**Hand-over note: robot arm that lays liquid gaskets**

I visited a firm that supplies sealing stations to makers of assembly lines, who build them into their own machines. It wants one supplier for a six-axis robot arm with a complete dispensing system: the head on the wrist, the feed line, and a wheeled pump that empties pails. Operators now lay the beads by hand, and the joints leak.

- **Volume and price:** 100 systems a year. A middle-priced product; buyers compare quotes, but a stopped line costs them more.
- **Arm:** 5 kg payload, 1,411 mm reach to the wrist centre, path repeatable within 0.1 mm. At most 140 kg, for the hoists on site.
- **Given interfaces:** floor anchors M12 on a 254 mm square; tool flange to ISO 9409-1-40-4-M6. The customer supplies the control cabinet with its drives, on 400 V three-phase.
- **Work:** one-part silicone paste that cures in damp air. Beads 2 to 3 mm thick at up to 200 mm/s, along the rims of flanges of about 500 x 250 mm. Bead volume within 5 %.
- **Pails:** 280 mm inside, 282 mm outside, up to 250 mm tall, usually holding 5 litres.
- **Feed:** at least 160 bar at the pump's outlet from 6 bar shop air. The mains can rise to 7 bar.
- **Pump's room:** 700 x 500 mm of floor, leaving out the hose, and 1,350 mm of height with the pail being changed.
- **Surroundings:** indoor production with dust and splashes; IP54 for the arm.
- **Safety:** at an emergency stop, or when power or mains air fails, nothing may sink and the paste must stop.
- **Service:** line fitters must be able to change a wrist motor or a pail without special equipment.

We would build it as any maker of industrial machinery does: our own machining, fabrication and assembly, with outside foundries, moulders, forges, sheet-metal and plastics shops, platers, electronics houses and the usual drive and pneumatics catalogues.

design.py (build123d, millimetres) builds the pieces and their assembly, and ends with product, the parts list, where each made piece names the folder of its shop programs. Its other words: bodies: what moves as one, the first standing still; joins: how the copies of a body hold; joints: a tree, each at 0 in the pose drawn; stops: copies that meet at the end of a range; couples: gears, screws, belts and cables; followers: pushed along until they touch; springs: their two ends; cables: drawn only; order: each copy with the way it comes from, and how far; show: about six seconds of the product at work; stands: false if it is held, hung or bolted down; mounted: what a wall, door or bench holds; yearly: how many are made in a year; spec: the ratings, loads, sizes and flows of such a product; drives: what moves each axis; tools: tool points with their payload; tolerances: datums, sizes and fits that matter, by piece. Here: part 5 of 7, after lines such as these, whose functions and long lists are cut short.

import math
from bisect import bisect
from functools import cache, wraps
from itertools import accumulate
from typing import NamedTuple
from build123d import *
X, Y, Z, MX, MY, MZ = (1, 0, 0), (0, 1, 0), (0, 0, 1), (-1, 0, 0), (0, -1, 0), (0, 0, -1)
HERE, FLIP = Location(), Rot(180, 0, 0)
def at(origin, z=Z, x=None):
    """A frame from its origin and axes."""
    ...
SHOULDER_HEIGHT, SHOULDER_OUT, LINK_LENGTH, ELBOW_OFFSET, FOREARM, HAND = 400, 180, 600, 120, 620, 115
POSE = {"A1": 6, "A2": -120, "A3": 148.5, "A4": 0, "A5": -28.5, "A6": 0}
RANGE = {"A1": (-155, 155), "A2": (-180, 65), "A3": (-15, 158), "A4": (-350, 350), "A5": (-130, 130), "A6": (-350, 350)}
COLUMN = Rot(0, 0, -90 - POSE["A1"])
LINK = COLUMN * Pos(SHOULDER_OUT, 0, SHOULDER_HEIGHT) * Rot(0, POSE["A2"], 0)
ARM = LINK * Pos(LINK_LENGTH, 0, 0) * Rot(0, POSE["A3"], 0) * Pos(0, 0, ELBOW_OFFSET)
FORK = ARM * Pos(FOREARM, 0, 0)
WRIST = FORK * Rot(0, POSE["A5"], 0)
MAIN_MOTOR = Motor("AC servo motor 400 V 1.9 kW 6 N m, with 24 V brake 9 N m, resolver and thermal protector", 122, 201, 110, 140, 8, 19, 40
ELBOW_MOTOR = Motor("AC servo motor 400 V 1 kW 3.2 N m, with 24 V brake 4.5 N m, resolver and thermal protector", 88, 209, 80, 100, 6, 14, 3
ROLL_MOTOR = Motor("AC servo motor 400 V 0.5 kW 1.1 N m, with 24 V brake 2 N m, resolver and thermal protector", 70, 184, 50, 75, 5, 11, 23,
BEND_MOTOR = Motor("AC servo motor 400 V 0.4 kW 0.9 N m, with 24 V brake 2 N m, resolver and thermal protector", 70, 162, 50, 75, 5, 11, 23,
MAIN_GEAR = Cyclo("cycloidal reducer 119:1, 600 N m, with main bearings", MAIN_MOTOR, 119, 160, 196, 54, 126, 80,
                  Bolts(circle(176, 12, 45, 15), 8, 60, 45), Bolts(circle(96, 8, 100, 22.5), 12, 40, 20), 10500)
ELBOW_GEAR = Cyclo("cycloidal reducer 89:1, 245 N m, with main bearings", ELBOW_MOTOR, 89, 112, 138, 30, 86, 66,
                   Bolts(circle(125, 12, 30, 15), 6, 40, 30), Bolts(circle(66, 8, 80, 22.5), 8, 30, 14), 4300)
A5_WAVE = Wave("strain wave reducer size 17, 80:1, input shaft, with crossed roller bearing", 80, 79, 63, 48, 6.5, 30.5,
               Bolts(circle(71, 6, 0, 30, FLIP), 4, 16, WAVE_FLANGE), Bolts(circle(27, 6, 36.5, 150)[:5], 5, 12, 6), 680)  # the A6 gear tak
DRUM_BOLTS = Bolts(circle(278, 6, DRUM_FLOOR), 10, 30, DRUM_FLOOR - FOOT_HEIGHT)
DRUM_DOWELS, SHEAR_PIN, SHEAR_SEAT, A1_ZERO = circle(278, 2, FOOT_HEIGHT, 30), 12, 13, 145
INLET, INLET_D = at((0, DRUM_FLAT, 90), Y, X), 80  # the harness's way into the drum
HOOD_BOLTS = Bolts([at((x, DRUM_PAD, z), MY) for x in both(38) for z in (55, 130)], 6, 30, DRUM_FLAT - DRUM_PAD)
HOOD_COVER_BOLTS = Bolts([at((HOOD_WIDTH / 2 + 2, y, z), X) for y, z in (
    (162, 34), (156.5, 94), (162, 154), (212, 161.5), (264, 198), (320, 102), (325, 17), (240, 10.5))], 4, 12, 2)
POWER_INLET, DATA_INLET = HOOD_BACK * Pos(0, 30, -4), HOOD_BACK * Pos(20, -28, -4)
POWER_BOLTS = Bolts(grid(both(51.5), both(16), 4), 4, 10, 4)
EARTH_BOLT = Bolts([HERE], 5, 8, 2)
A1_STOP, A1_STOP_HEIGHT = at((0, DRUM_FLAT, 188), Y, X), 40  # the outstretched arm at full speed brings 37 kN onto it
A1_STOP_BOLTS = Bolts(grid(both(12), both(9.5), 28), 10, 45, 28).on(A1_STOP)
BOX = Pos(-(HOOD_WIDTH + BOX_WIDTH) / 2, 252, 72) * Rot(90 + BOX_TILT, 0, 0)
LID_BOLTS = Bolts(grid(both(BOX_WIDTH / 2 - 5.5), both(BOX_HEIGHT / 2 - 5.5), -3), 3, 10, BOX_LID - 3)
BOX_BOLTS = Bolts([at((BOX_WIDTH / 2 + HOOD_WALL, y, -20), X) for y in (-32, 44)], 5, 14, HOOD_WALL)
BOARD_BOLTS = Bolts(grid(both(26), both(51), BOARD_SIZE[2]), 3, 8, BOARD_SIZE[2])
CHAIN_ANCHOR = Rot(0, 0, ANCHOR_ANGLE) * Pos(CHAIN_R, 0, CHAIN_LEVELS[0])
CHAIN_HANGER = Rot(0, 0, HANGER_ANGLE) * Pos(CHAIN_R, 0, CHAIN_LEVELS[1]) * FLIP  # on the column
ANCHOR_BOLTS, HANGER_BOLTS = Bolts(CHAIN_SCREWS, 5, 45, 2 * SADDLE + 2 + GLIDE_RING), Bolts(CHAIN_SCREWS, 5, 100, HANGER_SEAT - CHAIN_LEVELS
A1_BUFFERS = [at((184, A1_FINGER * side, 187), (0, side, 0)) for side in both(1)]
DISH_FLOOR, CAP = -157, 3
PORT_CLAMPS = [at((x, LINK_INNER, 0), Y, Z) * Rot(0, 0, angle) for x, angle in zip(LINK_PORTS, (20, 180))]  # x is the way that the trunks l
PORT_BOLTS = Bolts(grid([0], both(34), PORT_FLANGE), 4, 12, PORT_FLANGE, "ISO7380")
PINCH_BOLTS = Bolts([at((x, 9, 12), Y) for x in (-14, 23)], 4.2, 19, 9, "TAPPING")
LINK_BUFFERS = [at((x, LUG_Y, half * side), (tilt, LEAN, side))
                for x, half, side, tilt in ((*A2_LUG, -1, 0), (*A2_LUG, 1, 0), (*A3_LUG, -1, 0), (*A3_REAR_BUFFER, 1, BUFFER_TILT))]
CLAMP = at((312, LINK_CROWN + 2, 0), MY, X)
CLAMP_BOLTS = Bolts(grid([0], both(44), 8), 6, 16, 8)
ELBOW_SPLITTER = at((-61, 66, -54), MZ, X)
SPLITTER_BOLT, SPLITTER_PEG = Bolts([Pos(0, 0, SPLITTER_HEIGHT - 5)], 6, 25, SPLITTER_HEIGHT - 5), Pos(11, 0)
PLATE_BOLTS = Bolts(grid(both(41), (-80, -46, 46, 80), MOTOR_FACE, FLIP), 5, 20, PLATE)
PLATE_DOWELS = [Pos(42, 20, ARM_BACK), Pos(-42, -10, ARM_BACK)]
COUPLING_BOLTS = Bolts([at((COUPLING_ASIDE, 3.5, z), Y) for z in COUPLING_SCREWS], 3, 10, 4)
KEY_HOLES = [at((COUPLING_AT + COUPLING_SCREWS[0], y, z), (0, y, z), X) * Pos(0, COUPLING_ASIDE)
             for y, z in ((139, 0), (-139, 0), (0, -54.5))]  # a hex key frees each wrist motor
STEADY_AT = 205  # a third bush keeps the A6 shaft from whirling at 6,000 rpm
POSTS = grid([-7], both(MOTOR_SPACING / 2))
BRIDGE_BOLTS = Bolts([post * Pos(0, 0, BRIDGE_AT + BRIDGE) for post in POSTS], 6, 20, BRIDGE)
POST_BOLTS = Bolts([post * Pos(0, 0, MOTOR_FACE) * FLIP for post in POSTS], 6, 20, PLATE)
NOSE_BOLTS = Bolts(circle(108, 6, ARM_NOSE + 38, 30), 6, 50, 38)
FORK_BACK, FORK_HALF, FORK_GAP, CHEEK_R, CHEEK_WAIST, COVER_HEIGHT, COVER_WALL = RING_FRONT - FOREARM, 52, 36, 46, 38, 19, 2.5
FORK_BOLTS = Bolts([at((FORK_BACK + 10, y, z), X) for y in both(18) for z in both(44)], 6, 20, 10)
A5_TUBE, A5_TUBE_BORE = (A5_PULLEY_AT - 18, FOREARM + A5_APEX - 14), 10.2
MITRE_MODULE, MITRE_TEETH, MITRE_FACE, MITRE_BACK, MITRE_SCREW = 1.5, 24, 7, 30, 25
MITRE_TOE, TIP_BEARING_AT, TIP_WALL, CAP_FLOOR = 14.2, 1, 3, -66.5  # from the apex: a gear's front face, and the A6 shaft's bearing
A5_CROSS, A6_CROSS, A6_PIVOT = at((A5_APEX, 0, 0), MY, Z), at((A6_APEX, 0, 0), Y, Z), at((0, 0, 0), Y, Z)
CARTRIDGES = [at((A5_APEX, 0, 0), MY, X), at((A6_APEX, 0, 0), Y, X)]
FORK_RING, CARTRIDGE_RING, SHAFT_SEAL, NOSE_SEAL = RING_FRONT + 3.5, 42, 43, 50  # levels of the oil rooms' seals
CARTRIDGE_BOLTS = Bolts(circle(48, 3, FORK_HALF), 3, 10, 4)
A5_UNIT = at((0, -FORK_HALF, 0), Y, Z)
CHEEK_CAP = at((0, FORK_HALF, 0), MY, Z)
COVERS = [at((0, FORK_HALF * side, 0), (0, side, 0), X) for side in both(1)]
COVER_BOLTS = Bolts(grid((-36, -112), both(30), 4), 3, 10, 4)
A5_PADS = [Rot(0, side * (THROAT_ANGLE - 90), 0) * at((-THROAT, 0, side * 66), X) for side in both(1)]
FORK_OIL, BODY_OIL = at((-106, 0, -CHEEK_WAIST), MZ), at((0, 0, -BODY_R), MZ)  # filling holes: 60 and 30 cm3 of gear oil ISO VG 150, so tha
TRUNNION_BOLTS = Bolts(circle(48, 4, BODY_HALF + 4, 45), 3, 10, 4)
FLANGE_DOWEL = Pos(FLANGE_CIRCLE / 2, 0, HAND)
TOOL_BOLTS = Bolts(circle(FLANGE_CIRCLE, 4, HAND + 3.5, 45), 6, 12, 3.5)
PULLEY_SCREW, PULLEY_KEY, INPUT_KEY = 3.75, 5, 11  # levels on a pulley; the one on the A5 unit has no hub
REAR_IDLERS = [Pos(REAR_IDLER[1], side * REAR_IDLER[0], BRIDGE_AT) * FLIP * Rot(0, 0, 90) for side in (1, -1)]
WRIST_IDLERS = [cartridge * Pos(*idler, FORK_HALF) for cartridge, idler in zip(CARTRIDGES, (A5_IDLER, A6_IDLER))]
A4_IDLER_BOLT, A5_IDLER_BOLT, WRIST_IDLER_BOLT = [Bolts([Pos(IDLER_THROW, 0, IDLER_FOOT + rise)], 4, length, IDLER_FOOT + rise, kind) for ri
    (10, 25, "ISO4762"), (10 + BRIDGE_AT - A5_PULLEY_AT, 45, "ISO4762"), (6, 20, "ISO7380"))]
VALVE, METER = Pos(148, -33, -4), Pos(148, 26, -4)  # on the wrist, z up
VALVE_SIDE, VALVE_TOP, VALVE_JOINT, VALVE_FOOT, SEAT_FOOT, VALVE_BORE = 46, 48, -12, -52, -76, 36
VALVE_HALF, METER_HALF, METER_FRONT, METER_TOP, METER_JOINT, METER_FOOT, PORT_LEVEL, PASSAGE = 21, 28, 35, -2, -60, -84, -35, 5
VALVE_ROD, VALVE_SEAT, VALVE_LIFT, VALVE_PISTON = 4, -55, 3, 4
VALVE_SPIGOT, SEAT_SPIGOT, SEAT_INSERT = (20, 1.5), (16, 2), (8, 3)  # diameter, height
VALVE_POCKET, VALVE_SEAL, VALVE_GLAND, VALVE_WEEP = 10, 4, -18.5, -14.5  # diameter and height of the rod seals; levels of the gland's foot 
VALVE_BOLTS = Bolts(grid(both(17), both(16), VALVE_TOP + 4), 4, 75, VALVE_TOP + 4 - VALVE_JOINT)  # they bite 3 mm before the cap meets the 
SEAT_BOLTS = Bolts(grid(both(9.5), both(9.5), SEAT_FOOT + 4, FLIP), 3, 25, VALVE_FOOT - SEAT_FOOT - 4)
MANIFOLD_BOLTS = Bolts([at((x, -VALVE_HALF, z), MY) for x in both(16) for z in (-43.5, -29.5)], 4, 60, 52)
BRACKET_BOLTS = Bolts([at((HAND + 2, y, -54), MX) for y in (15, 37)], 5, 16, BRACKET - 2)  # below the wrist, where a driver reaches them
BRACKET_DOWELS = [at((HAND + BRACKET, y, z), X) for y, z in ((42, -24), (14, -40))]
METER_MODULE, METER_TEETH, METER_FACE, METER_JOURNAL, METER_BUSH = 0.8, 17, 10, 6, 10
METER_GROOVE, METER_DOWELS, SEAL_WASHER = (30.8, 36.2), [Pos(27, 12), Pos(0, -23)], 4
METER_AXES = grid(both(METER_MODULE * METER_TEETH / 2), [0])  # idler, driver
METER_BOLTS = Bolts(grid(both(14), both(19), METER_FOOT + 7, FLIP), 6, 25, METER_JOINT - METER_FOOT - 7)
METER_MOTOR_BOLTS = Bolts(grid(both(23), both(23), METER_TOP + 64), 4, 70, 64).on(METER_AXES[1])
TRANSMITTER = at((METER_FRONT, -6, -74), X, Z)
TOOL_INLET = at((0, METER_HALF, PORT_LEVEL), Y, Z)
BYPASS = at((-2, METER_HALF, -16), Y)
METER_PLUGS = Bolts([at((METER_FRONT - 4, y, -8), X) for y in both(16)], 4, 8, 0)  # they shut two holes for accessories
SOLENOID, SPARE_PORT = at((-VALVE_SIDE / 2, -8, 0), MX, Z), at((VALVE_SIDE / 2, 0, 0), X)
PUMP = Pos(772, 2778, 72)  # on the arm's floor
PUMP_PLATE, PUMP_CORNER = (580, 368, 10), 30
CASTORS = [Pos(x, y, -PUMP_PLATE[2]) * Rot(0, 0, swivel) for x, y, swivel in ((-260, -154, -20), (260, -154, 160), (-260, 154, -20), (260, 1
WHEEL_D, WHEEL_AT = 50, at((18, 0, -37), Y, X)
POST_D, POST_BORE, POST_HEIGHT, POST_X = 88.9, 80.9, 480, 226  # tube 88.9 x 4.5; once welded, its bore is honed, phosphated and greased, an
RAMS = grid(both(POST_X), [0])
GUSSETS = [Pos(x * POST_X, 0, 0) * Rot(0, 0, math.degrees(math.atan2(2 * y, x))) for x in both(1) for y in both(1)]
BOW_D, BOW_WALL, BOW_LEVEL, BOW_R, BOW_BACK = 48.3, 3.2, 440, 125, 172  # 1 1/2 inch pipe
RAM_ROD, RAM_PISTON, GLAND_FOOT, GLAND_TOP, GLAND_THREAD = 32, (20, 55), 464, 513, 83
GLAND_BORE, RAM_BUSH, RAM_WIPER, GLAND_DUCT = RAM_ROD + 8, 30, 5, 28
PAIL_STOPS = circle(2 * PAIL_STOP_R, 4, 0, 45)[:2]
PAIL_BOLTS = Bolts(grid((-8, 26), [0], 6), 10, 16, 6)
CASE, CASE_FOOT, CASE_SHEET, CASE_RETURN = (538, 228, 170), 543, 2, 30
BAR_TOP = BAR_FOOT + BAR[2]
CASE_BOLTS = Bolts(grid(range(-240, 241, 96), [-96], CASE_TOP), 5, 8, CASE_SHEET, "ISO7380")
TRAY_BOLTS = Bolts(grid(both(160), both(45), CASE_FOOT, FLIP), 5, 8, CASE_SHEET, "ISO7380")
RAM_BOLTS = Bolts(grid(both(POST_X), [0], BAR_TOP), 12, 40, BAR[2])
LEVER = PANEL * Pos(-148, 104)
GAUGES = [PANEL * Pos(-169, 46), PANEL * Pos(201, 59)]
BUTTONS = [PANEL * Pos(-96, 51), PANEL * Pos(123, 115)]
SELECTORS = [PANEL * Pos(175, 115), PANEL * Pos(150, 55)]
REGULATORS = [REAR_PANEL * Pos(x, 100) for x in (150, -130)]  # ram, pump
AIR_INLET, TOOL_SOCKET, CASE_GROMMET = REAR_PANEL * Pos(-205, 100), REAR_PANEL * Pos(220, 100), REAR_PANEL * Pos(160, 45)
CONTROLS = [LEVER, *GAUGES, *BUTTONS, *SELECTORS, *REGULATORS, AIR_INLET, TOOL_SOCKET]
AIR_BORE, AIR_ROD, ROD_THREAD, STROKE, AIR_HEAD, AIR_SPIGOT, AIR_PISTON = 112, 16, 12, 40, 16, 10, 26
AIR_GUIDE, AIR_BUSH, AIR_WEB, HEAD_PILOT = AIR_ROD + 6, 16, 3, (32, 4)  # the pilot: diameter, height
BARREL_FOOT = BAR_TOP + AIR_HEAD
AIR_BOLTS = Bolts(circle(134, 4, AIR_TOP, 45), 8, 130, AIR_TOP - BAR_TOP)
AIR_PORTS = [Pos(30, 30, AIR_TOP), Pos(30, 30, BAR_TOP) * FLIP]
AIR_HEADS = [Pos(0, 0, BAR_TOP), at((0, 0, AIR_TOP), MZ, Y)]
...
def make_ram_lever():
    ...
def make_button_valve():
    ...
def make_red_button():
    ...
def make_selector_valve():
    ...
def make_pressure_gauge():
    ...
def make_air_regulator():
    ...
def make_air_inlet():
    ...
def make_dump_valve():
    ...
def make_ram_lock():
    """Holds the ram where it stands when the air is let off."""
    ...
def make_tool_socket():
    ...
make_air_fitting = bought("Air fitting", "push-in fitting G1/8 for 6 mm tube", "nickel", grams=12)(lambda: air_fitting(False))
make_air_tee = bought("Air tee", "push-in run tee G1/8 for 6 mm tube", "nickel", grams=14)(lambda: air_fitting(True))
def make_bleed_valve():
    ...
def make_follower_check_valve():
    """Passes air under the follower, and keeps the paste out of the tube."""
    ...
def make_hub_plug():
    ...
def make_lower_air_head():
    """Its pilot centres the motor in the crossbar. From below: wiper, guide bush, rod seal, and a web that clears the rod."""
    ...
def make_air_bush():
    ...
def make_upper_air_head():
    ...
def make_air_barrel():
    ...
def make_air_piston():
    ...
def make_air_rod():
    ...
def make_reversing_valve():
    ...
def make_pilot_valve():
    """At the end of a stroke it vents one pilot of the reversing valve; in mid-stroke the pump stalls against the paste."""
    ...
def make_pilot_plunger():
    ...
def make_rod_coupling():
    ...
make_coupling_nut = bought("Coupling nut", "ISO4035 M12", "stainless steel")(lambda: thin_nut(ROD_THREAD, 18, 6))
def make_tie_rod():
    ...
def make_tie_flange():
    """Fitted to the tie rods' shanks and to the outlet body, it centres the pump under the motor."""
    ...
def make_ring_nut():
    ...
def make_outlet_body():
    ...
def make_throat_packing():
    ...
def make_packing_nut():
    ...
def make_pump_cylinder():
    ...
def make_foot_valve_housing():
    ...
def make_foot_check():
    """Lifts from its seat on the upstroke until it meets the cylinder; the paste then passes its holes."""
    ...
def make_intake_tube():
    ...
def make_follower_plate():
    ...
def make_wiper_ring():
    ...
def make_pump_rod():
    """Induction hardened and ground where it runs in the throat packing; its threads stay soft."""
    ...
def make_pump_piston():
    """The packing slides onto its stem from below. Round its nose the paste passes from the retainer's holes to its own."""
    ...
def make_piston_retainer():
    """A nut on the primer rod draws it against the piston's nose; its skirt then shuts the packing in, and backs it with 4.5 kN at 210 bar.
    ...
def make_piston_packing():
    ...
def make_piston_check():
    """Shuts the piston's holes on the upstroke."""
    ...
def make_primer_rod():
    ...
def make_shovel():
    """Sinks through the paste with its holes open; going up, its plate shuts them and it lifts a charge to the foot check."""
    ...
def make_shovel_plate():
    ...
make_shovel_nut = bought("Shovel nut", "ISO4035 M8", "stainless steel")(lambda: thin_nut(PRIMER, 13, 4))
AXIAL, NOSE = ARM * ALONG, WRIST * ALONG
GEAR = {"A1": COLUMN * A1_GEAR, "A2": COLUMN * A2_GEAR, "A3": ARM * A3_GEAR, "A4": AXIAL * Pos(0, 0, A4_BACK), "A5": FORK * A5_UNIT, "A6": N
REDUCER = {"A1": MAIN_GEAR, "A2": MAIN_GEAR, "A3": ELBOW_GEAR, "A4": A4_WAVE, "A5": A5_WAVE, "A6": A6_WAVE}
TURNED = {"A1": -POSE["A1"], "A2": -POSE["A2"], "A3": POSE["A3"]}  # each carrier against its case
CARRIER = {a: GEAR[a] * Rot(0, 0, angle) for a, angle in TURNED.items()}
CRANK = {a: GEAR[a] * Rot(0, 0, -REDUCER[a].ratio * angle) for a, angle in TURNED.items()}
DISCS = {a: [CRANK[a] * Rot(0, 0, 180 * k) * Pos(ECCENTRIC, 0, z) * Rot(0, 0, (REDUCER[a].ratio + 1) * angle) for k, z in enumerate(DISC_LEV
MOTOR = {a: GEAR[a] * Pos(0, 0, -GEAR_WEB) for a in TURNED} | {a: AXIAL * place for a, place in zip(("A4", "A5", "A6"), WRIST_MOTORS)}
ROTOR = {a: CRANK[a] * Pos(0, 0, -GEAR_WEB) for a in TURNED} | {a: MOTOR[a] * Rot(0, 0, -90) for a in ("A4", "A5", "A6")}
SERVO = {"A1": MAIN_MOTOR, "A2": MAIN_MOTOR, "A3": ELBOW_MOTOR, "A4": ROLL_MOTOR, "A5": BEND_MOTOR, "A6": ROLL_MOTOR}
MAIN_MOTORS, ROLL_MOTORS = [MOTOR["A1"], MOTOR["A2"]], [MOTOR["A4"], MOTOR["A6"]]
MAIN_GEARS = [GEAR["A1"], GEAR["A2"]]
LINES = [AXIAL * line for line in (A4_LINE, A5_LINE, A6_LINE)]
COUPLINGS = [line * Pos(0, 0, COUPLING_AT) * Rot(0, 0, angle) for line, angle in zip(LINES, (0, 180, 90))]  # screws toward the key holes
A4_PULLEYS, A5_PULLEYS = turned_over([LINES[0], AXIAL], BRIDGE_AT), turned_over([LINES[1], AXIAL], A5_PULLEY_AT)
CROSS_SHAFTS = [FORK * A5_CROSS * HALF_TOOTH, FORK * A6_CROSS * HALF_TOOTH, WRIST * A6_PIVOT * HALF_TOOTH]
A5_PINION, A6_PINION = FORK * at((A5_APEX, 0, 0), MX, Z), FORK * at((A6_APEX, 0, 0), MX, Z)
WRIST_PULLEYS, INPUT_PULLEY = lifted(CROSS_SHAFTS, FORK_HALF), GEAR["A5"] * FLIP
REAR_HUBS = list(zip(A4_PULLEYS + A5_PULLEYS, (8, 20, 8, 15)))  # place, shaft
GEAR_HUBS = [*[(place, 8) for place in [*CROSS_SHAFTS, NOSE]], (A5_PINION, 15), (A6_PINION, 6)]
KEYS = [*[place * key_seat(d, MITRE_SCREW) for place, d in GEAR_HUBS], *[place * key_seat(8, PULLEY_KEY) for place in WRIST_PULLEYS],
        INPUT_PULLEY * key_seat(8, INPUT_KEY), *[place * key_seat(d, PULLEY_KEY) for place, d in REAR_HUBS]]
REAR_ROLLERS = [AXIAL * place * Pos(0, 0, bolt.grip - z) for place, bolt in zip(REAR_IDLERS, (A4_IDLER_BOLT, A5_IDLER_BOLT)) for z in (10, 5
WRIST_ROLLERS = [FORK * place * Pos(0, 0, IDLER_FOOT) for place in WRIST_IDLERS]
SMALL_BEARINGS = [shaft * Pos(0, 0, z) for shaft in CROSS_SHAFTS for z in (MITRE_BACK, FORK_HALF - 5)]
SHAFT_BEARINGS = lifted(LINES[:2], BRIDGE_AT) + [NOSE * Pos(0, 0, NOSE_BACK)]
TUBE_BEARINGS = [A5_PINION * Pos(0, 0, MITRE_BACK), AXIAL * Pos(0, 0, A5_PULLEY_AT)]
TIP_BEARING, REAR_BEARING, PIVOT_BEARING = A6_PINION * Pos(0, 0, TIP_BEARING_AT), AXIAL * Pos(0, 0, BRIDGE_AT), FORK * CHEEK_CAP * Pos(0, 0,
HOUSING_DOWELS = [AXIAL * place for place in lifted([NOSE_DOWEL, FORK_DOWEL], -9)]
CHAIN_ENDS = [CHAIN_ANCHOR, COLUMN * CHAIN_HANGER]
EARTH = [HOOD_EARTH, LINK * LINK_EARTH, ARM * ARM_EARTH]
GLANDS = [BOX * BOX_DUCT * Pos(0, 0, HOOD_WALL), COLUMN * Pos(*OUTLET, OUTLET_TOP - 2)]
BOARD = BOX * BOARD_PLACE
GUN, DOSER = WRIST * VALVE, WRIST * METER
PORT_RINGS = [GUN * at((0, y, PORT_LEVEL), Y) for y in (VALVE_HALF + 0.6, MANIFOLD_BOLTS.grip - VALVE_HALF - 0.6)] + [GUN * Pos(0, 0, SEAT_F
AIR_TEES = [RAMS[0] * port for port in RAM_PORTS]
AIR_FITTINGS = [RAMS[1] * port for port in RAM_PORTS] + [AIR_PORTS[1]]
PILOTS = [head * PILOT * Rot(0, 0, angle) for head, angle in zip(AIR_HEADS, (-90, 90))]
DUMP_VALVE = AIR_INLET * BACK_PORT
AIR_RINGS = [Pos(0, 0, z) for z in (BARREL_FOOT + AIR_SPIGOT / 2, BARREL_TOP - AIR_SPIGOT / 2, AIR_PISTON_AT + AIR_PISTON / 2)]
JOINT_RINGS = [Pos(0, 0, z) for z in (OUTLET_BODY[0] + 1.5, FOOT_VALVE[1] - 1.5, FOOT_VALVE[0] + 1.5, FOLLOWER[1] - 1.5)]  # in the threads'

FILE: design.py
# Screws, set screws and rod ends that go into metal get medium threadlocker, except the earth screws.
SCREWS = {
    "Drum screw": DRUM_BOLTS,
    "Housing screw": HOOD_BOLTS,
    "Connector cover screw": HOOD_COVER_BOLTS,
    "A1 stop screw": A1_STOP_BOLTS,
    "Socket screw": POWER_BOLTS.on(POWER_INLET),
    "Earth screw": EARTH_BOLT.on(*EARTH),
    "Box screw": BOX_BOLTS.on(BOX),
    "Board screw": BOARD_BOLTS.on(BOARD),
    "Lid screw": LID_BOLTS.on(BOX),
    **{f"{a} case screw": REDUCER[a].case_bolts.on(GEAR[a]) for a in GEAR},
    **{f"{a} output screw": REDUCER[a].output_bolts.on(frame) for a, frame in (GEAR | CARRIER | {"A5": WRIST * A5_UNIT}).items()},
    **{f"{a} motor screw": SERVO[a].bolts.on(MOTOR[a]) for a in MOTOR},
    "Splitter screw": SPLITTER_BOLT.on(ARM * ELBOW_SPLITTER),
    "Anchor screw": ANCHOR_BOLTS.on(CHAIN_ANCHOR),
    "Hanger screw": HANGER_BOLTS.on(COLUMN * CHAIN_HANGER),
    "Port clamp screw": PORT_BOLTS.on(*PORT_CLAMPS).on(LINK),
    "Pinch screw": PINCH_BOLTS.on(*PORT_CLAMPS).on(LINK),
    "Holder screw": CLAMP_BOLTS.on(LINK * CLAMP),
    "Plate screw": PLATE_BOLTS.on(AXIAL),
    "Post screw": POST_BOLTS.on(AXIAL),
    "Bridge screw": BRIDGE_BOLTS.on(AXIAL),
    "Wrist housing screw": NOSE_BOLTS.on(AXIAL),
    "Fork screw": FORK_BOLTS.on(FORK),
    "Cartridge screw": CARTRIDGE_BOLTS.on(*CARTRIDGES).on(FORK),
    "Trunnion screw": TRUNNION_BOLTS.on(WRIST * A6_PIVOT),
    "Bearing cap screw": A5_WAVE.case_bolts.on(FORK * CHEEK_CAP),
    "Cheek cover screw": COVER_BOLTS.on(*COVERS).on(FORK),
    "Coupling screw": COUPLING_BOLTS.on(*COUPLINGS),
    "Pulley set screw": set_screws([(place, PULLEY_SCREW, d) for place, d in REAR_HUBS]),
    "Gear set screw": set_screws([(place, MITRE_SCREW, d) for place, d in GEAR_HUBS]),
    "Wrist pulley set screw": set_screws([*[(place, PULLEY_SCREW, 8) for place in WRIST_PULLEYS], (INPUT_PULLEY, INPUT_KEY, 8)], 3),
    "A4 tensioner screw": A4_IDLER_BOLT.on(AXIAL * REAR_IDLERS[0]),
    "A5 tensioner screw": A5_IDLER_BOLT.on(AXIAL * REAR_IDLERS[1]),
    "Wrist tensioner screw": WRIST_IDLER_BOLT.on(*WRIST_IDLERS).on(FORK),
    "Tool screw": TOOL_BOLTS.on(NOSE),
    "Bracket screw": BRACKET_BOLTS.on(WRIST),
    "Valve screw": VALVE_BOLTS.on(GUN),
    "Seat screw": SEAT_BOLTS.on(GUN),
    "Manifold screw": MANIFOLD_BOLTS.on(GUN),
    "Meter screw": METER_BOLTS.on(DOSER),
    "Meter motor screw": METER_MOTOR_BOLTS.on(DOSER),
    "Meter front screw": METER_PLUGS.on(DOSER),
    "Pail stop screw": PAIL_BOLTS.on(*PAIL_STOPS).on(PUMP),
    "Ram screw": RAM_BOLTS.on(PUMP),
    "Tray screw": TRAY_BOLTS.on(PUMP),
    "Control cover screw": CASE_BOLTS.on(PUMP),
    "Air motor screw": AIR_BOLTS.on(PUMP),
    "Ram lock screw": LOCK_BOLTS.on(PUMP * RAM_LOCK),
}

PIECES |= {name: {"bought": f"{b.kind} {'' if b.kind == 'TAPPING' else 'M'}{b.d}x{b.length}"} for name, b in SCREWS.items()}
for name in ("Valve screw", "Manifold screw", "Meter motor screw", "Meter front screw", "Pail stop screw", "Control cover screw"):
    PIECES[name]["finish"] = "zinc steel"


def screws(name):
    bolts = SCREWS[name]
    return copies(screw(bolts.kind, bolts.d, bolts.length), bolts.places)


if __name__ == "__main__":
    assembly = Compound(children=[
        HERE * make_base_frame(),  # Base frame-1
        HERE * make_base_drum(),  # Base drum-1
        HERE * make_connector_housing(),  # Connector housing-1
        HERE * make_connector_cover(),  # Connector cover-1
        HERE * make_a1_stop(),  # A1 stop-1
        *copies(make_housing_dowel(), HOUSING_DOWELS),  # Housing dowel
        *copies(make_shear_dowel(), lifted([*DRUM_DOWELS, A1_STOP], -SHEAR_SEAT)),  # Shear dowel
        HERE * make_glide_ring(),  # Glide ring-1
        CHAIN_ENDS[0] * make_chain_anchor(),  # Chain anchor-1
        CHAIN_ENDS[1] * make_chain_hanger(),  # Chain hanger-1
        *copies(make_trunk_cap(), CHAIN_ENDS),  # Trunk cap
        CHAIN_ENDS[0] * make_chain_fixed_end(),  # Chain fixed end-1
        CHAIN_ENDS[1] * make_chain_moving_end(),  # Chain moving end-1
        INLET * make_inlet_grommet(),  # Inlet grommet-1
        HERE * make_cover_gasket(),  # Cover gasket-1
        BOX * make_lid_gasket(),  # Lid gasket-1
        POWER_INLET * make_motor_socket(),  # Motor socket-1
        DATA_INLET * make_data_socket(),  # Data socket-1
        BOX * make_board_box(),  # Board box-1
        BOX * make_box_lid(),  # Box lid-1
        BOARD * make_resolver_board(),  # Resolver board-1
        COLUMN * make_column(),  # Column-1
        *copies(make_dark_buffer(), A1_BUFFERS, COLUMN),  # Dark buffer
        GLANDS[0] * make_box_gland(),  # Box gland-1
        GLANDS[1] * make_harness_gland(),  # Harness gland-1
        ARM * ELBOW_SPLITTER * make_harness_splitter(),  # Harness splitter-1
        *copies(make_main_gear_case(), MAIN_GEARS),  # Main gear case
        *copies(make_main_gear_carrier(), [CARRIER["A1"], CARRIER["A2"]]),  # Main gear carrier
        *copies(make_main_gear_eccentric(), [CRANK["A1"], CRANK["A2"]]),  # Main gear eccentric
        *copies(make_main_gear_disc(), DISCS["A1"] + DISCS["A2"]),  # Main gear disc
        *copies(make_main_gear_main_bearing(), cyclo_bearings(MAIN_GEAR, *MAIN_GEARS)),  # Main gear main bearing
        *copies(make_main_gear_lip_seal(), MAIN_GEARS),  # Main gear lip seal
        *copies(make_main_motor_housing(), MAIN_MOTORS),  # Main motor housing
        *copies(make_main_motor_stator(), MAIN_MOTORS),  # Main motor stator
        *copies(make_main_motor_brake(), MAIN_MOTORS),  # Main motor brake
        *copies(make_main_motor_resolver(), MAIN_MOTORS),  # Main motor resolver
        *copies(make_main_motor_rotor(), [ROTOR["A1"], ROTOR["A2"]]),  # Main motor rotor
        *copies(make_main_motor_bearing(), motor_bearings(MAIN_MOTOR, *MAIN_MOTORS)),  # Main motor bearing
        LINK * make_link_arm(),  # Link arm-1
        LINK * at((0, DISH_FLOOR, 0), MY) * make_shoulder_cap(),  # Shoulder cap-1
        LINK * at((LINK_LENGTH, DISH_FLOOR, 0), MY) * make_elbow_cap(),  # Elbow cap-1
        LINK * at((0, DISH_FLOOR + 4, 0), MY) * make_shoulder_ring(),  # Shoulder ring-1
        LINK * at((LINK_LENGTH, DISH_FLOOR + 4, 0), MY) * make_elbow_ring(),  # Elbow ring-1
        LINK * CLAMP * make_conduit_holder(),  # Conduit holder-1
        *copies(make_holder_sleeve(), CLAMP_BOLTS.places, LINK * CLAMP),  # Holder sleeve
        *copies(make_pale_buffer(), LINK_BUFFERS, LINK),  # Pale buffer
        *copies(make_port_clamp(), PORT_CLAMPS, LINK),  # Port clamp
        *copies(make_port_cap(), PORT_CLAMPS, LINK),  # Port cap
        *copies(make_earth_lug(), EARTH),  # Earth lug
        ARM * make_arm_housing(),  # Arm housing-1
        *copies(make_key_plug(), KEY_HOLES, ARM),  # Key plug
        GEAR["A3"] * make_elbow_gear_case(),  # Elbow gear case-1
        GEAR["A3"] * make_elbow_gear_lip_seal(),  # Elbow gear lip seal-1
        CARRIER["A3"] * make_elbow_gear_carrier(),  # Elbow gear carrier-1
        CRANK["A3"] * make_elbow_gear_eccentric(),  # Elbow gear eccentric-1
        *copies(make_elbow_gear_disc(), DISCS["A3"]),  # Elbow gear disc
        *copies(make_elbow_gear_main_bearing(), cyclo_bearings(ELBOW_GEAR, GEAR["A3"])),  # Elbow gear main bearing
        MOTOR["A3"] * make_elbow_motor_housing(),  # Elbow motor housing-1
        MOTOR["A3"] * make_elbow_motor_stator(),  # Elbow motor stator-1
        MOTOR["A3"] * make_elbow_motor_brake(),  # Elbow motor brake-1
        MOTOR["A3"] * make_elbow_motor_resolver(),  # Elbow motor resolver-1
        ROTOR["A3"] * make_elbow_motor_rotor(),  # Elbow motor rotor-1
        *copies(make_elbow_motor_bearing(), motor_bearings(ELBOW_MOTOR, MOTOR["A3"])),  # Elbow motor bearing
        AXIAL * make_motor_plate(),  # Motor plate-1
        *copies(make_plate_dowel(), lifted(PLATE_DOWELS, -7), AXIAL),  # Plate dowel
        *copies(make_roll_motor_housing(), ROLL_MOTORS),  # Roll motor housing
        *copies(make_roll_motor_stator(), ROLL_MOTORS),  # Roll motor stator
        *copies(make_roll_motor_brake(), ROLL_MOTORS),  # Roll motor brake
        *copies(make_roll_motor_resolver(), ROLL_MOTORS),  # Roll motor resolver
        *copies(make_roll_motor_rotor(), [ROTOR["A4"], ROTOR["A6"]]),  # Roll motor rotor
        *copies(make_roll_motor_bearing(), motor_bearings(ROLL_MOTOR, *ROLL_MOTORS)),  # Roll motor bearing
        MOTOR["A5"] * make_bend_motor_housing(),  # Bend motor housing-1
        MOTOR["A5"] * make_bend_motor_stator(),  # Bend motor stator-1
        MOTOR["A5"] * make_bend_motor_brake(),  # Bend motor brake-1
        MOTOR["A5"] * make_bend_motor_resolver(),  # Bend motor resolver-1
        ROTOR["A5"] * make_bend_motor_rotor(),  # Bend motor rotor-1
        *copies(make_bend_motor_bearing(), motor_bearings(BEND_MOTOR, MOTOR["A5"])),  # Bend motor bearing
        *copies(make_coupling(), COUPLINGS[:2]),  # Coupling
        COUPLINGS[2] * make_bellows_coupling(),  # Bellows coupling-1
        *copies(make_pulley_shaft(), LINES[:2]),  # Pulley shaft
        *copies(make_bridge_post(), POSTS, AXIAL),  # Bridge post
        AXIAL * make_bearing_bridge(),  # Bearing bridge-1
        AXIAL * make_a4_tube(),  # A4 tube-1
        AXIAL * make_a5_tube(),  # A5 tube-1
        AXIAL * make_a6_shaft(),  # A6 shaft-1
        *copies(make_parallel_key(), KEYS),  # Parallel key
        *copies(make_shaft_bush(), [Pos(0, 0, A5_TUBE[0]), Pos(0, 0, A5_TUBE[1] - 11)], AXIAL),  # Shaft bush
        AXIAL * Pos(0, 0, STEADY_AT) * make_steady_bush(),  # Steady bush-1
        *copies(make_shaft_seal(), [AXIAL * Pos(0, 0, A5_TUBE[1] - 3), NOSE * Pos(0, 0, NOSE_SEAL)]),  # Shaft seal
        TUBE_BEARINGS[0] * Pos(0, 0, 6) * make_tube_seal(),  # Tube seal-1
        *copies(make_cross_shaft_seal(), lifted(CROSS_SHAFTS, SHAFT_SEAL)),  # Cross shaft seal
        *copies(make_cartridge_ring(), lifted(CARTRIDGES, CARTRIDGE_RING), FORK),  # Cartridge ring
        AXIAL * Pos(0, 0, FORK_RING) * make_fork_ring(),  # Fork ring-1
        FORK * at((CAP_FLOOR, 0, 0), X) * make_sealing_cap(),  # Sealing cap-1
        *copies(make_oil_plug(), [FORK * FORK_OIL, WRIST * BODY_OIL]),  # Oil plug
        AXIAL * REAR_IDLERS[0] * make_a4_tensioner(),  # A4 tensioner-1
        AXIAL * REAR_IDLERS[1] * make_a5_tensioner(),  # A5 tensioner-1
        *copies(make_wrist_tensioner(), WRIST_IDLERS, FORK),  # Wrist tensioner
        *copies(make_inner_ring_6801(), REAR_ROLLERS),  # Inner ring 6801
        *copies(make_outer_ring_6801(), REAR_ROLLERS),  # Outer ring 6801
        *copies(make_inner_ring_6901(), WRIST_ROLLERS),  # Inner ring 6901
        *copies(make_outer_ring_6901(), WRIST_ROLLERS),  # Outer ring 6901
        *copies(make_motor_pulley(), [A4_PULLEYS[0], A5_PULLEYS[0]]),  # Motor pulley
        A4_PULLEYS[1] * make_a4_pulley(),  # A4 pulley-1
        A5_PULLEYS[1] * make_a5_pulley(),  # A5 pulley-1
        *copies(make_motor_belt(), [place * Rot(0, 0, -90) for place in (A4_PULLEYS[1], A5_PULLEYS[0])]),  # Motor belt
        *copies(make_inner_ring_688(), SMALL_BEARINGS),  # Inner ring 688
        *copies(make_outer_ring_688(), SMALL_BEARINGS),  # Outer ring 688
        *copies(make_inner_ring_608(), SHAFT_BEARINGS),  # Inner ring 608
        *copies(make_outer_ring_608(), SHAFT_BEARINGS),  # Outer ring 608
        TIP_BEARING * make_inner_ring_626(),  # Inner ring 626-1
        TIP_BEARING * make_outer_ring_626(),  # Outer ring 626-1
        *copies(make_inner_ring_6802(), TUBE_BEARINGS),  # Inner ring 6802
        *copies(make_outer_ring_6802(), TUBE_BEARINGS),  # Outer ring 6802
        REAR_BEARING * make_inner_ring_6804(),  # Inner ring 6804-1
        REAR_BEARING * make_outer_ring_6804(),  # Outer ring 6804-1
        PIVOT_BEARING * make_inner_ring_6805(),  # Inner ring 6805-1
        PIVOT_BEARING * make_outer_ring_6805(),  # Outer ring 6805-1
        AXIAL * make_wrist_housing(),  # Wrist housing-1
        GEAR["A4"] * make_a4_circular_spline(),  # A4 circular spline-1
        GEAR["A4"] * make_a4_flexspline(),  # A4 flexspline-1
        GEAR["A4"] * make_a4_wave_generator(),  # A4 wave generator-1
        AXIAL * make_roll_flange(),  # Roll flange-1
        FORK * make_wrist_fork(),  # Wrist fork-1
        *copies(make_a5_buffer(), A5_PADS, FORK),  # A5 buffer
        *copies(make_cheek_cover(), COVERS, FORK),  # Cheek cover
        *copies(make_bevel_cartridge(), CARTRIDGES, FORK),  # Bevel cartridge
        *copies(make_cross_shaft(), CROSS_SHAFTS),  # Cross shaft
        *copies(make_mitre_gear(), CROSS_SHAFTS),  # Mitre gear
        NOSE * make_nose_mitre_gear(),  # Nose mitre gear-1
        NOSE * make_nose_spacer(),  # Nose spacer-1
        A6_PINION * make_tip_mitre_gear(),  # Tip mitre gear-1
        A6_PINION * make_pinion_spacer(),  # Pinion spacer-1
        TIP_BEARING * FLIP * make_nut_m5(),  # Nut M5-1
        TIP_BEARING * FLIP * make_bearing_retainer(),  # Bearing retainer-1
        A5_PINION * make_tube_mitre_gear(),  # Tube mitre gear-1
        *copies(make_wrist_pulley(), WRIST_PULLEYS),  # Wrist pulley
        INPUT_PULLEY * make_input_pulley(),  # Input pulley-1
        FORK * CARTRIDGES[0] * Pos(0, 0, FORK_HALF) * make_a5_belt(),  # A5 belt-1
        FORK * CARTRIDGES[1] * Pos(0, 0, FORK_HALF) * make_a6_belt(),  # A6 belt-1
        GEAR["A5"] * make_a5_circular_spline(),  # A5 circular spline-1
        GEAR["A5"] * make_a5_wave_generator(),  # A5 wave generator-1
        WRIST * A5_UNIT * make_a5_flexspline(),  # A5 flexspline-1
        FORK * CHEEK_CAP * make_bearing_cap(),  # Bearing cap-1
        WRIST * make_wrist_body(),  # Wrist body-1
        WRIST * A6_PIVOT * make_trunnion(),  # Trunnion-1
        NOSE * make_wrist_nose(),  # Wrist nose-1
        GEAR["A6"] * make_a6_circular_spline(),  # A6 circular spline-1
        GEAR["A6"] * make_a6_flexspline(),  # A6 flexspline-1
        GEAR["A6"] * make_a6_wave_generator(),  # A6 wave generator-1
        GEAR["A6"] * make_nose_cap(),  # Nose cap-1
        NOSE * make_tool_flange(),  # Tool flange-1
        NOSE * FLANGE_DOWEL * Pos(0, 0, -7) * make_flange_dowel(),  # Flange dowel-1
        WRIST * make_tool_bracket(),  # Tool bracket-1
        GUN * make_valve_cylinder(),  # Valve cylinder-1
        GUN * make_valve_cap(),  # Valve cap-1
        GUN * make_valve_piston(),  # Valve piston-1
        GUN * make_valve_rod(),  # Valve rod-1
        GUN * make_valve_body(),  # Valve body-1
        GUN * make_seat_block(),  # Seat block-1
        GUN * make_valve_seat(),  # Valve seat-1
        GUN * make_nozzle(),  # Nozzle-1
        GUN * make_needle(),  # Needle-1
        GUN * make_manifold(),  # Manifold-1
        GUN * Pos(0, 0, VALVE_PISTON + 8) * make_valve_spring(),  # Valve spring-1
        GUN * Pos(0, 0, VALVE_PISTON + 4) * make_valve_ring(),  # Valve ring-1
        *copies(make_valve_seal(), [Pos(0, 0, z) for z in (VALVE_GLAND - VALVE_SEAL, VALVE_JOINT + 4)], GUN),  # Valve seal
        GUN * make_valve_gland(),  # Valve gland-1
        GUN * Pos(0, 0, VALVE_FOOT + SEAT_SPIGOT[1] - 0.6) * make_seat_ring(),  # Seat ring-1
        *copies(make_port_ring(), PORT_RINGS),  # Port ring
        GUN * SOLENOID * make_solenoid_valve(),  # Solenoid valve-1
        GUN * SPARE_PORT * make_port_plug(),  # Port plug-1
        DOSER * make_meter_body(),  # Meter body-1
        DOSER * make_meter_foot(),  # Meter foot-1
        DOSER * METER_AXES[0] * make_meter_idler_gear(),  # Meter idler gear-1
        DOSER * METER_AXES[1] * make_meter_drive_gear(),  # Meter drive gear-1
        DOSER * METER_AXES[1] * make_meter_motor(),  # Meter motor-1
        DOSER * METER_AXES[1] * make_meter_motor_shaft(),  # Meter motor shaft-1
        DOSER * METER_AXES[1] * Pos(0, 0, METER_TOP - SEAL_WASHER - 4) * make_meter_seal(),  # Meter seal-1
        DOSER * METER_AXES[1] * make_seal_washer(),  # Seal washer-1
        DOSER * Pos(0, 0, METER_JOINT - 0.75) * make_meter_ring(),  # Meter ring-1
        *copies(make_meter_dowel(), [METER * place for place in lifted(METER_DOWELS, METER_JOINT - 5)] + lifted(BRACKET_DOWELS, -5), WRIST),  # Meter dowel
        *copies(make_meter_bush(), lifted(METER_AXES, METER_JOINT + METER_FACE) + lifted(METER_AXES, METER_JOINT - METER_BUSH), DOSER),  # Meter bush
        DOSER * BYPASS * make_bypass_valve(),  # Bypass valve-1
        DOSER * TRANSMITTER * make_pressure_transmitter(),  # Pressure transmitter-1
        DOSER * TRANSMITTER * make_transmitter_nipple(),  # Transmitter nipple-1
        DOSER * TOOL_INLET * make_tool_hose_end(),  # Tool hose end-1
        PUMP * make_pump_plate(),  # Pump plate-1
        *copies(make_bow_half(), [HERE, Rot(0, 180, 0)], PUMP * Pos(0, 0, BOW_LEVEL)),  # Bow half
        *copies(make_gusset(), GUSSETS, PUMP),  # Gusset
        *copies(make_pail_stop(), PAIL_STOPS, PUMP),  # Pail stop
        *copies(make_castor_stem(), CASTORS, PUMP),  # Castor stem
        *copies(make_castor_fork(), CASTORS, PUMP),  # Castor fork
        *copies(make_castor_wheel(), [castor * WHEEL_AT for castor in CASTORS], PUMP),  # Castor wheel
        *copies(make_nut_m10(), lifted(CASTORS, PUMP_PLATE[2]), PUMP),  # Nut M10
        *copies(make_ram_post(), RAMS, PUMP),  # Ram post
        *copies(make_ram_gland(), RAMS, PUMP),  # Ram gland
        *copies(make_ram_rod(), RAMS, PUMP),  # Ram rod
        *copies(make_ram_piston(), RAMS, PUMP),  # Ram piston
        *copies(make_ram_ring(), lifted(RAMS, sum(RAM_PISTON) / 2), PUMP),  # Ram ring
        *copies(make_ram_seal(), lifted(RAMS, GLAND_TOP - 18), PUMP),  # Ram seal
        *copies(make_ram_bush(), lifted(RAMS, GLAND_FOOT), PUMP),  # Ram bush
        *copies(make_ram_wiper(), lifted(RAMS, GLAND_TOP - RAM_WIPER), PUMP),  # Ram wiper
        *copies(make_gland_ring(), lifted(RAMS, POST_HEIGHT - 1.5), PUMP),  # Gland ring
        *copies(make_rod_ring(), lifted(RAMS, RAM_PISTON[1] - 1.5), PUMP),  # Rod ring
        PUMP * make_crossbar(),  # Crossbar-1
        PUMP * make_control_tray(),  # Control tray-1
        PUMP * make_control_cover(),  # Control cover-1
        *copies(make_clinch_nut(), lifted(CASE_BOLTS.places, -2 * CASE_SHEET), PUMP),  # Clinch nut
        PUMP * LEVER * make_ram_valve(),  # Ram valve-1
        PUMP * LEVER * make_ram_lever(),  # Ram lever-1
        *copies(make_pressure_gauge(), GAUGES, PUMP),  # Pressure gauge
        *copies(make_button_valve(), BUTTONS, PUMP),  # Button valve
        *copies(make_red_button(), BUTTONS, PUMP),  # Red button
        *copies(make_selector_valve(), SELECTORS, PUMP),  # Selector valve
        *copies(make_air_regulator(), REGULATORS, PUMP),  # Air regulator
        PUMP * CASE_GROMMET * make_case_grommet(),  # Case grommet-1
        PUMP * AIR_INLET * make_air_inlet(),  # Air inlet-1
        PUMP * DUMP_VALVE * make_dump_valve(),  # Dump valve-1
        PUMP * RAM_LOCK * make_ram_lock(),  # Ram lock-1
        *copies(make_panel_nut(), CONTROLS, PUMP),  # Panel nut
        PUMP * TOOL_SOCKET * make_tool_socket(),  # Tool socket-1
        *copies(make_air_tee(), AIR_TEES, PUMP),  # Air tee
        *copies(make_air_fitting(), AIR_FITTINGS, PUMP),  # Air fitting
        PUMP * AIR_HEADS[0] * make_lower_air_head(),  # Lower air head-1

        PUMP * AIR_HEADS[1] * make_upper_air_head(),  # Upper air head-1
        PUMP * make_air_barrel(),  # Air barrel-1
        PUMP * make_air_piston(),  # Air piston-1
        PUMP * make_air_rod(),  # Air rod-1
        *copies(make_air_ring(), AIR_RINGS, PUMP),  # Air ring
        PUMP * Pos(0, 0, BARREL_FOOT + AIR_SPIGOT - AIR_WEB - 5) * make_air_seal(),  # Air seal-1
        PUMP * Pos(0, 0, BAR_TOP + 1) * make_air_bush(),  # Air bush-1
        PUMP * Pos(0, 0, BAR_TOP - HEAD_PILOT[1]) * make_air_wiper(),  # Air wiper-1
        PUMP * AIR_PORTS[0] * make_reversing_valve(),  # Reversing valve-1
        *copies(make_pilot_valve(), PILOTS, PUMP),  # Pilot valve
        *copies(make_pilot_plunger(), PILOTS, PUMP),  # Pilot plunger
        *copies(make_tie_rod(), TIE_RODS, PUMP),  # Tie rod
        *copies(make_nut_m8(), turned_over(TIE_RODS, TIE_FLANGE[0]) + [Pos(0, 0, z) * FLIP for z in (SHOVEL, RETAINER_FOOT)], PUMP),  # Nut M8
        PUMP * make_rod_coupling(),  # Rod coupling-1
        PUMP * Pos(0, 0, ROD_JOINT + 14) * make_coupling_nut(),  # Coupling nut-1
        PUMP * make_tie_flange(),  # Tie flange-1
        PUMP * make_ring_nut(),  # Ring nut-1
        PUMP * make_outlet_body(),  # Outlet body-1
        PUMP * make_throat_packing(),  # Throat packing-1
        PUMP * make_packing_nut(),  # Packing nut-1
        PUMP * make_pump_cylinder(),  # Pump cylinder-1
        PUMP * make_foot_valve_housing(),  # Foot valve housing-1
        PUMP * make_foot_check(),  # Foot check-1
        PUMP * make_intake_tube(),  # Intake tube-1
        PUMP * make_follower_plate(),  # Follower plate-1
        PUMP * make_wiper_ring(),  # Wiper ring-1
        PUMP * make_pump_rod(),  # Pump rod-1
        PUMP * make_pump_piston(),  # Pump piston-1
        PUMP * make_piston_check(),  # Piston check-1
        PUMP * make_primer_rod(),  # Primer rod-1
        PUMP * make_shovel(),  # Shovel-1
        PUMP * make_shovel_plate(),  # Shovel plate-1
        PUMP * Pos(0, 0, SHOVEL_TOP) * make_shovel_nut(),  # Shovel nut-1
        PUMP * HUB_AIR * make_follower_check_valve(),  # Follower check valve-1
        PUMP * HUB_PLUG * make_hub_plug(),  # Hub plug-1
        *copies(make_joint_ring(), JOINT_RINGS, PUMP),  # Joint ring
        PUMP * make_piston_packing(),  # Piston packing-1
        PUMP * make_piston_retainer(),  # Piston retainer-1
        *copies(make_bleed_valve(), [PUMP_BLEED, HUB_BLEED], PUMP),  # Bleed valve
        PUMP * PUMP_OUTLET * make_pump_hose_end(),  # Pump hose end-1
        *screws("Drum screw"),  # Drum screw
        *screws("Housing screw"),  # Housing screw
        *screws("Connector cover screw"),  # Connector cover screw
        *screws("A1 stop screw"),  # A1 stop screw
        *screws("Socket screw"),  # Socket screw
        *screws("Earth screw"),  # Earth screw
        *screws("Box screw"),  # Box screw
        *screws("Board screw"),  # Board screw
        *screws("Lid screw"),  # Lid screw
        *screws("A1 case screw"),  # A1 case screw
        *screws("A2 case screw"),  # A2 case screw
        *screws("A3 case screw"),  # A3 case screw
        *screws("A4 case screw"),  # A4 case screw
        *screws("A5 case screw"),  # A5 case screw
        *screws("A6 case screw"),  # A6 case screw
        *screws("A1 output screw"),  # A1 output screw
        *screws("A2 output screw"),  # A2 output screw
        *screws("A3 output screw"),  # A3 output screw
        *screws("A4 output screw"),  # A4 output screw
        *screws("A5 output screw"),  # A5 output screw
        *screws("A6 output screw"),  # A6 output screw
        *screws("A1 motor screw"),  # A1 motor screw
        *screws("A2 motor screw"),  # A2 motor screw
        *screws("A3 motor screw"),  # A3 motor screw
        *screws("A4 motor screw"),  # A4 motor screw
        *screws("A5 motor screw"),  # A5 motor screw
        *screws("A6 motor screw"),  # A6 motor screw
        *screws("Splitter screw"),  # Splitter screw
        *screws("Anchor screw"),  # Anchor screw
        *screws("Hanger screw"),  # Hanger screw
        *screws("Port clamp screw"),  # Port clamp screw
        *screws("Pinch screw"),  # Pinch screw
        *screws("Holder screw"),  # Holder screw
        *screws("Plate screw"),  # Plate screw
        *screws("Post screw"),  # Post screw
        *screws("Bridge screw"),  # Bridge screw
        *screws("Wrist housing screw"),  # Wrist housing screw
        *screws("Fork screw"),  # Fork screw
        *screws("Cartridge screw"),  # Cartridge screw
        *screws("Trunnion screw"),  # Trunnion screw
        *screws("Bearing cap screw"),  # Bearing cap screw
        *screws("Cheek cover screw"),  # Cheek cover screw
        *screws("Coupling screw"),  # Coupling screw
        *screws("A4 tensioner screw"),  # A4 tensioner screw
        *screws("A5 tensioner screw"),  # A5 tensioner screw
        *screws("Wrist tensioner screw"),  # Wrist tensioner screw
        *screws("Pulley set screw"),  # Pulley set screw
        *screws("Gear set screw"),  # Gear set screw
        *screws("Wrist pulley set screw"),  # Wrist pulley set screw
        *screws("Tool screw"),  # Tool screw
        *screws("Bracket screw"),  # Bracket screw
        *screws("Valve screw"),  # Valve screw
        *screws("Seat screw"),  # Seat screw
        *screws("Manifold screw"),  # Manifold screw
        *screws("Meter screw"),  # Meter screw
        *screws("Meter motor screw"),  # Meter motor screw
        *screws("Meter front screw"),  # Meter front screw
        *screws("Pail stop screw"),  # Pail stop screw
        *screws("Ram screw"),  # Ram screw
        *screws("Tray screw"),  # Tray screw
        *screws("Control cover screw"),  # Control cover screw
        *screws("Air motor screw"),  # Air motor screw
        *screws("Ram lock screw"),  # Ram lock screw
    ])


# ---------------------------------------------------------------- bodies, joints and order
def named(*items):
    """Copies: "Pin" is Pin-1 or a whole set of screws, ("Pin", 2, 3) is Pin-2 and Pin-3, "@head" a group."""
    out = []
    for item in items:
        name, *numbers = (item,) if isinstance(item, str) else item
        count = len(SCREWS[name].places) if name in SCREWS else 1
        out += [name] if name[0] == "@" else [f"{name}-{k}" for k in numbers or range(1, count + 1)]
    return out


def pair(a, b):
    return named(a, b)


UNITS = {"A1": ("Main", 1), "A2": ("Main", 2), "A3": ("Elbow", 1), "A4": ("Roll", 1), "A5": ("Bend", 1), "A6": ("Roll", 2)}
FOUR, CLINCHED = (1, 2, 3, 4), range(1, len(CASE_BOLTS.places) + 1)


def of(axis, part):
    """That part of an axis's motor or cycloidal reducer."""
    title, k = UNITS[axis]
    return (f"{title} {part}", 2 * k - 1, 2 * k) if part.endswith(("bearing", "disc")) else (f"{title} {part}", k)


def stator(axis):
    return [of(axis, f"motor {part}") for part in ("housing", "stator", "brake", "resolver", "bearing")]


def gear_case(axis):
    return [of(axis, f"gear {part}") for part in ("case", "main bearing", "lip seal")]


def fixed_side(axis):
    return [*stator(axis), *gear_case(axis), f"{axis} case screw", f"{axis} motor screw"]


KEYED = [*[("Mitre gear", k) for k in (1, 2, 3)], "Nose mitre gear", "Tube mitre gear", "Tip mitre gear", *[("Wrist pulley", k) for k in (1, 2, 3)], "Input pulley",
         ("Motor pulley", 1), "A4 pulley", ("Motor pulley", 2), "A5 pulley"]


def key_of(hub):
    return "Parallel key", KEYED.index(hub) + 1


def keyed(hub):
    return hub, key_of(hub)


def cross_shaft(k):
    return named(("Cross shaft", k), *keyed(("Mitre gear", k)), ("Gear set screw", k), *keyed(("Wrist pulley", k)), ("Wrist pulley set screw", k),
                 ("Inner ring 688", 2 * k - 1, 2 * k))


BODIES = {
    "base": named("Base frame"),
    "column": named("Column", ("Dark buffer", 1, 2), "Harness gland", "Chain hanger", ("Trunk cap", 2), "Chain moving end", "Hanger screw", *fixed_side("A1"), *fixed_side("A2")),
    "link arm": named("Link arm", "Shoulder cap", "Elbow cap", "Shoulder ring", "Elbow ring", ("Earth lug", 2), ("Earth screw", 2),
                      "Conduit holder", ("Holder sleeve", 1, 2), "Holder screw", ("Pale buffer", *FOUR), ("Port clamp", 1, 2), ("Port cap", 1, 2), "Port clamp screw", "Pinch screw",
                      of("A2", "gear carrier"), of("A3", "gear carrier"), "A2 output screw", "A3 output screw"),
    "forearm": named("Arm housing", *fixed_side("A3"), *stator("A4"), *stator("A5"), *stator("A6"), "A4 motor screw", "A5 motor screw", "A6 motor screw",
                     "Motor plate", "Plate screw", ("Plate dowel", 1, 2), ("Bridge post", 1, 2), "Bearing bridge", "Bridge screw", "Post screw", ("Key plug", 1, 2, 3),
                     ("Earth lug", 3), ("Earth screw", 3), ("Outer ring 608", 1, 2),
                     "Outer ring 6804", "Wrist housing", "Wrist housing screw", "A4 circular spline", "A4 case screw", "Harness splitter", "Splitter screw", "Housing dowel",
                     "A4 tensioner", "A5 tensioner", "A4 tensioner screw", "A5 tensioner screw", ("Inner ring 6801", *FOUR)),
    "fork": named("Wrist fork", "Roll flange", "A4 flexspline", "A4 output screw", "Fork screw", "Outer ring 6802", ("Outer ring 688", *FOUR), ("A5 buffer", 1, 2),
                  ("Bevel cartridge", 1, 2), "Cartridge screw", "A5 circular spline", "A5 case screw", "Bearing cap", "Bearing cap screw", "Outer ring 6805",
                  ("Cheek cover", 1, 2), "Cheek cover screw", "A5 belt", "A6 belt", ("Wrist tensioner", 1, 2), "Wrist tensioner screw", ("Inner ring 6901", 1, 2),
                  "Outer ring 626", "Bearing retainer", "Sealing cap", "Tube seal", ("Cross shaft seal", 1, 2), ("Cartridge ring", 1, 2), "Fork ring", "Oil plug", ("Housing dowel", 2)),
    "wrist": named("Wrist body", "A5 flexspline", "A5 output screw", "Trunnion", "Trunnion screw", "Inner ring 6805", ("Outer ring 688", 5, 6), "Wrist nose",
                   ("Outer ring 608", 3), "A6 circular spline", "Nose cap", "A6 case screw", ("Cross shaft seal", 3), ("Shaft seal", 2), ("Oil plug", 2)),
    "tool": named("Tool flange", "A6 flexspline", "A6 output screw", "Flange dowel", "Tool bracket", "Tool screw", "Bracket screw", "Valve cylinder", "Valve cap",
                  "Valve body", "Seat block", "Nozzle", "Needle", "Manifold", "Valve spring", ("Valve seal", 1, 2), "Seat ring", ("Port ring", 1, 2, 3), "Solenoid valve",
                  "Port plug", "Valve screw", "Seat screw", "Manifold screw", "Meter body", "Meter foot", "Meter motor", "Meter seal", "Meter screw",
                  "Seal washer", "Meter ring", ("Meter dowel", *FOUR), ("Meter bush", *FOUR), "Bypass valve", "Meter front screw", "Valve seat", "Valve gland",
                  "Meter motor screw", "Pressure transmitter", "Transmitter nipple", "Tool hose end"),
    **{f"{a} rotor": named(of(a, "motor rotor"), of(a, "gear eccentric")) for a in TURNED},
    **{f"{a} disc {k + 1}": [disc] for a in TURNED for k, disc in enumerate(named(of(a, "gear disc")))},
    "A4 rotor": named(of("A4", "motor rotor"), "Coupling", ("Coupling screw", 1, 2), "Pulley shaft", *keyed(("Motor pulley", 1)), ("Pulley set screw", 1), "Inner ring 608"),
    "A5 rotor": named(of("A5", "motor rotor"), ("Coupling", 2), ("Coupling screw", 3, 4), ("Pulley shaft", 2), *keyed(("Motor pulley", 2)), ("Pulley set screw", 3),
                      ("Inner ring 608", 2)),
    "A6 rotor": named(of("A6", "motor rotor"), "Bellows coupling", ("Coupling screw", 5, 6), "A6 shaft", *keyed("Tip mitre gear"), ("Gear set screw", 6),
                      "Pinion spacer", "Inner ring 626", "Nut M5"),
    "A4 tube": named("A4 tube", *keyed("A4 pulley"), ("Pulley set screw", 2), "Inner ring 6804", ("Outer ring 6802", 2), "A4 wave generator"),
    "A5 tube": named("A5 tube", *keyed("A5 pulley"), ("Pulley set screw", 4), ("Inner ring 6802", 1, 2), ("Shaft bush", 1, 2), "Steady bush", "Shaft seal",
                     *keyed("Tube mitre gear"), ("Gear set screw", 5)),
    "A5 cross shaft": cross_shaft(1),
    "A6 cross shaft": cross_shaft(2),
    "A6 pivot shaft": cross_shaft(3),
    "A5 input": named("A5 wave generator", *keyed("Input pulley"), ("Wrist pulley set screw", 4)),
    "A6 input": named("A6 wave generator", *keyed("Nose mitre gear"), ("Gear set screw", 4), "Nose spacer", ("Inner ring 608", 3)),
    **{f"rear idler {k}": named(("Outer ring 6801", k)) for k in FOUR},
    **{f"wrist idler {k}": named(("Outer ring 6901", k)) for k in (1, 2)},
    "valve": named("Valve piston", "Valve rod", "Valve ring"),
    "meter": named("Meter drive gear", "Meter motor shaft"),
    "meter idler": named("Meter idler gear"),
    "ram": named("Crossbar", ("Ram rod", 1, 2), ("Ram piston", 1, 2), ("Ram ring", 1, 2), ("Rod ring", 1, 2), ("Joint ring", *FOUR),
                 "Ram screw", "Control tray", "Tray screw", "Control cover", "Control cover screw",
                 ("Clinch nut", *CLINCHED), "Ram valve", ("Pressure gauge", 1, 2), ("Button valve", 1, 2), ("Selector valve", 1, 2), ("Air regulator", 1, 2), "Air inlet", "Case grommet",
                 ("Panel nut", *range(1, len(CONTROLS) + 1)), "Tool socket", ("Air fitting", 3), "Lower air head", "Upper air head", "Air barrel", ("Air ring", 1, 2), "Air seal",
                 "Air bush", "Air wiper", "Air motor screw", "Reversing valve", ("Tie rod", 1, 2, 3), ("Nut M8", 1, 2, 3), "Tie flange", "Ring nut", "Outlet body", "Throat packing", "Packing nut",
                 "Pump cylinder", "Foot valve housing", "Intake tube", "Follower plate", "Wiper ring", ("Bleed valve", 1, 2), "Pump hose end",
                 "Follower check valve", "Hub plug", "Dump valve", "Ram lock", "Ram lock screw", ("Pilot valve", 1, 2)),
    "pump": named("Air piston", ("Air ring", 3), "Air rod", "Rod coupling", "Coupling nut", "Pump rod", "Pump piston", "Piston packing", "Piston retainer",
                  "Primer rod", "Shovel", "Shovel nut", ("Nut M8", 4, 5)),
    "shovel plate": named("Shovel plate"),
    **{f"pilot {k}": named(("Pilot plunger", k)) for k in (1, 2)},
    "foot check": named("Foot check"),
    "piston check": named("Piston check"),
    "ram lever": named("Ram lever"),
    **{f"button {k}": named(("Red button", k)) for k in (1, 2)},
    **{f"castor {k}": named(("Castor fork", k)) for k in FOUR},
    **{f"castor wheel {k}": named(("Castor wheel", k)) for k in FOUR},
}
BODIES["forearm"] += named(("Motor belt", 1, 2))


def joint(name, on, frame, axis=Z, moves=None, kind="hinge", **more):
    return {"name": name, "type": kind, "on": on, "moves": moves or name, "at": spot(frame), "axis": way(frame, axis), **more}


def main_axis(name, on, moves, frame, axis):
    return joint(name, on, frame, axis, moves, range=[end - POSE[name] for end in RANGE[name]])


CARRIES_CASE = {"A1": "column", "A2": "column", "A3": "forearm"}
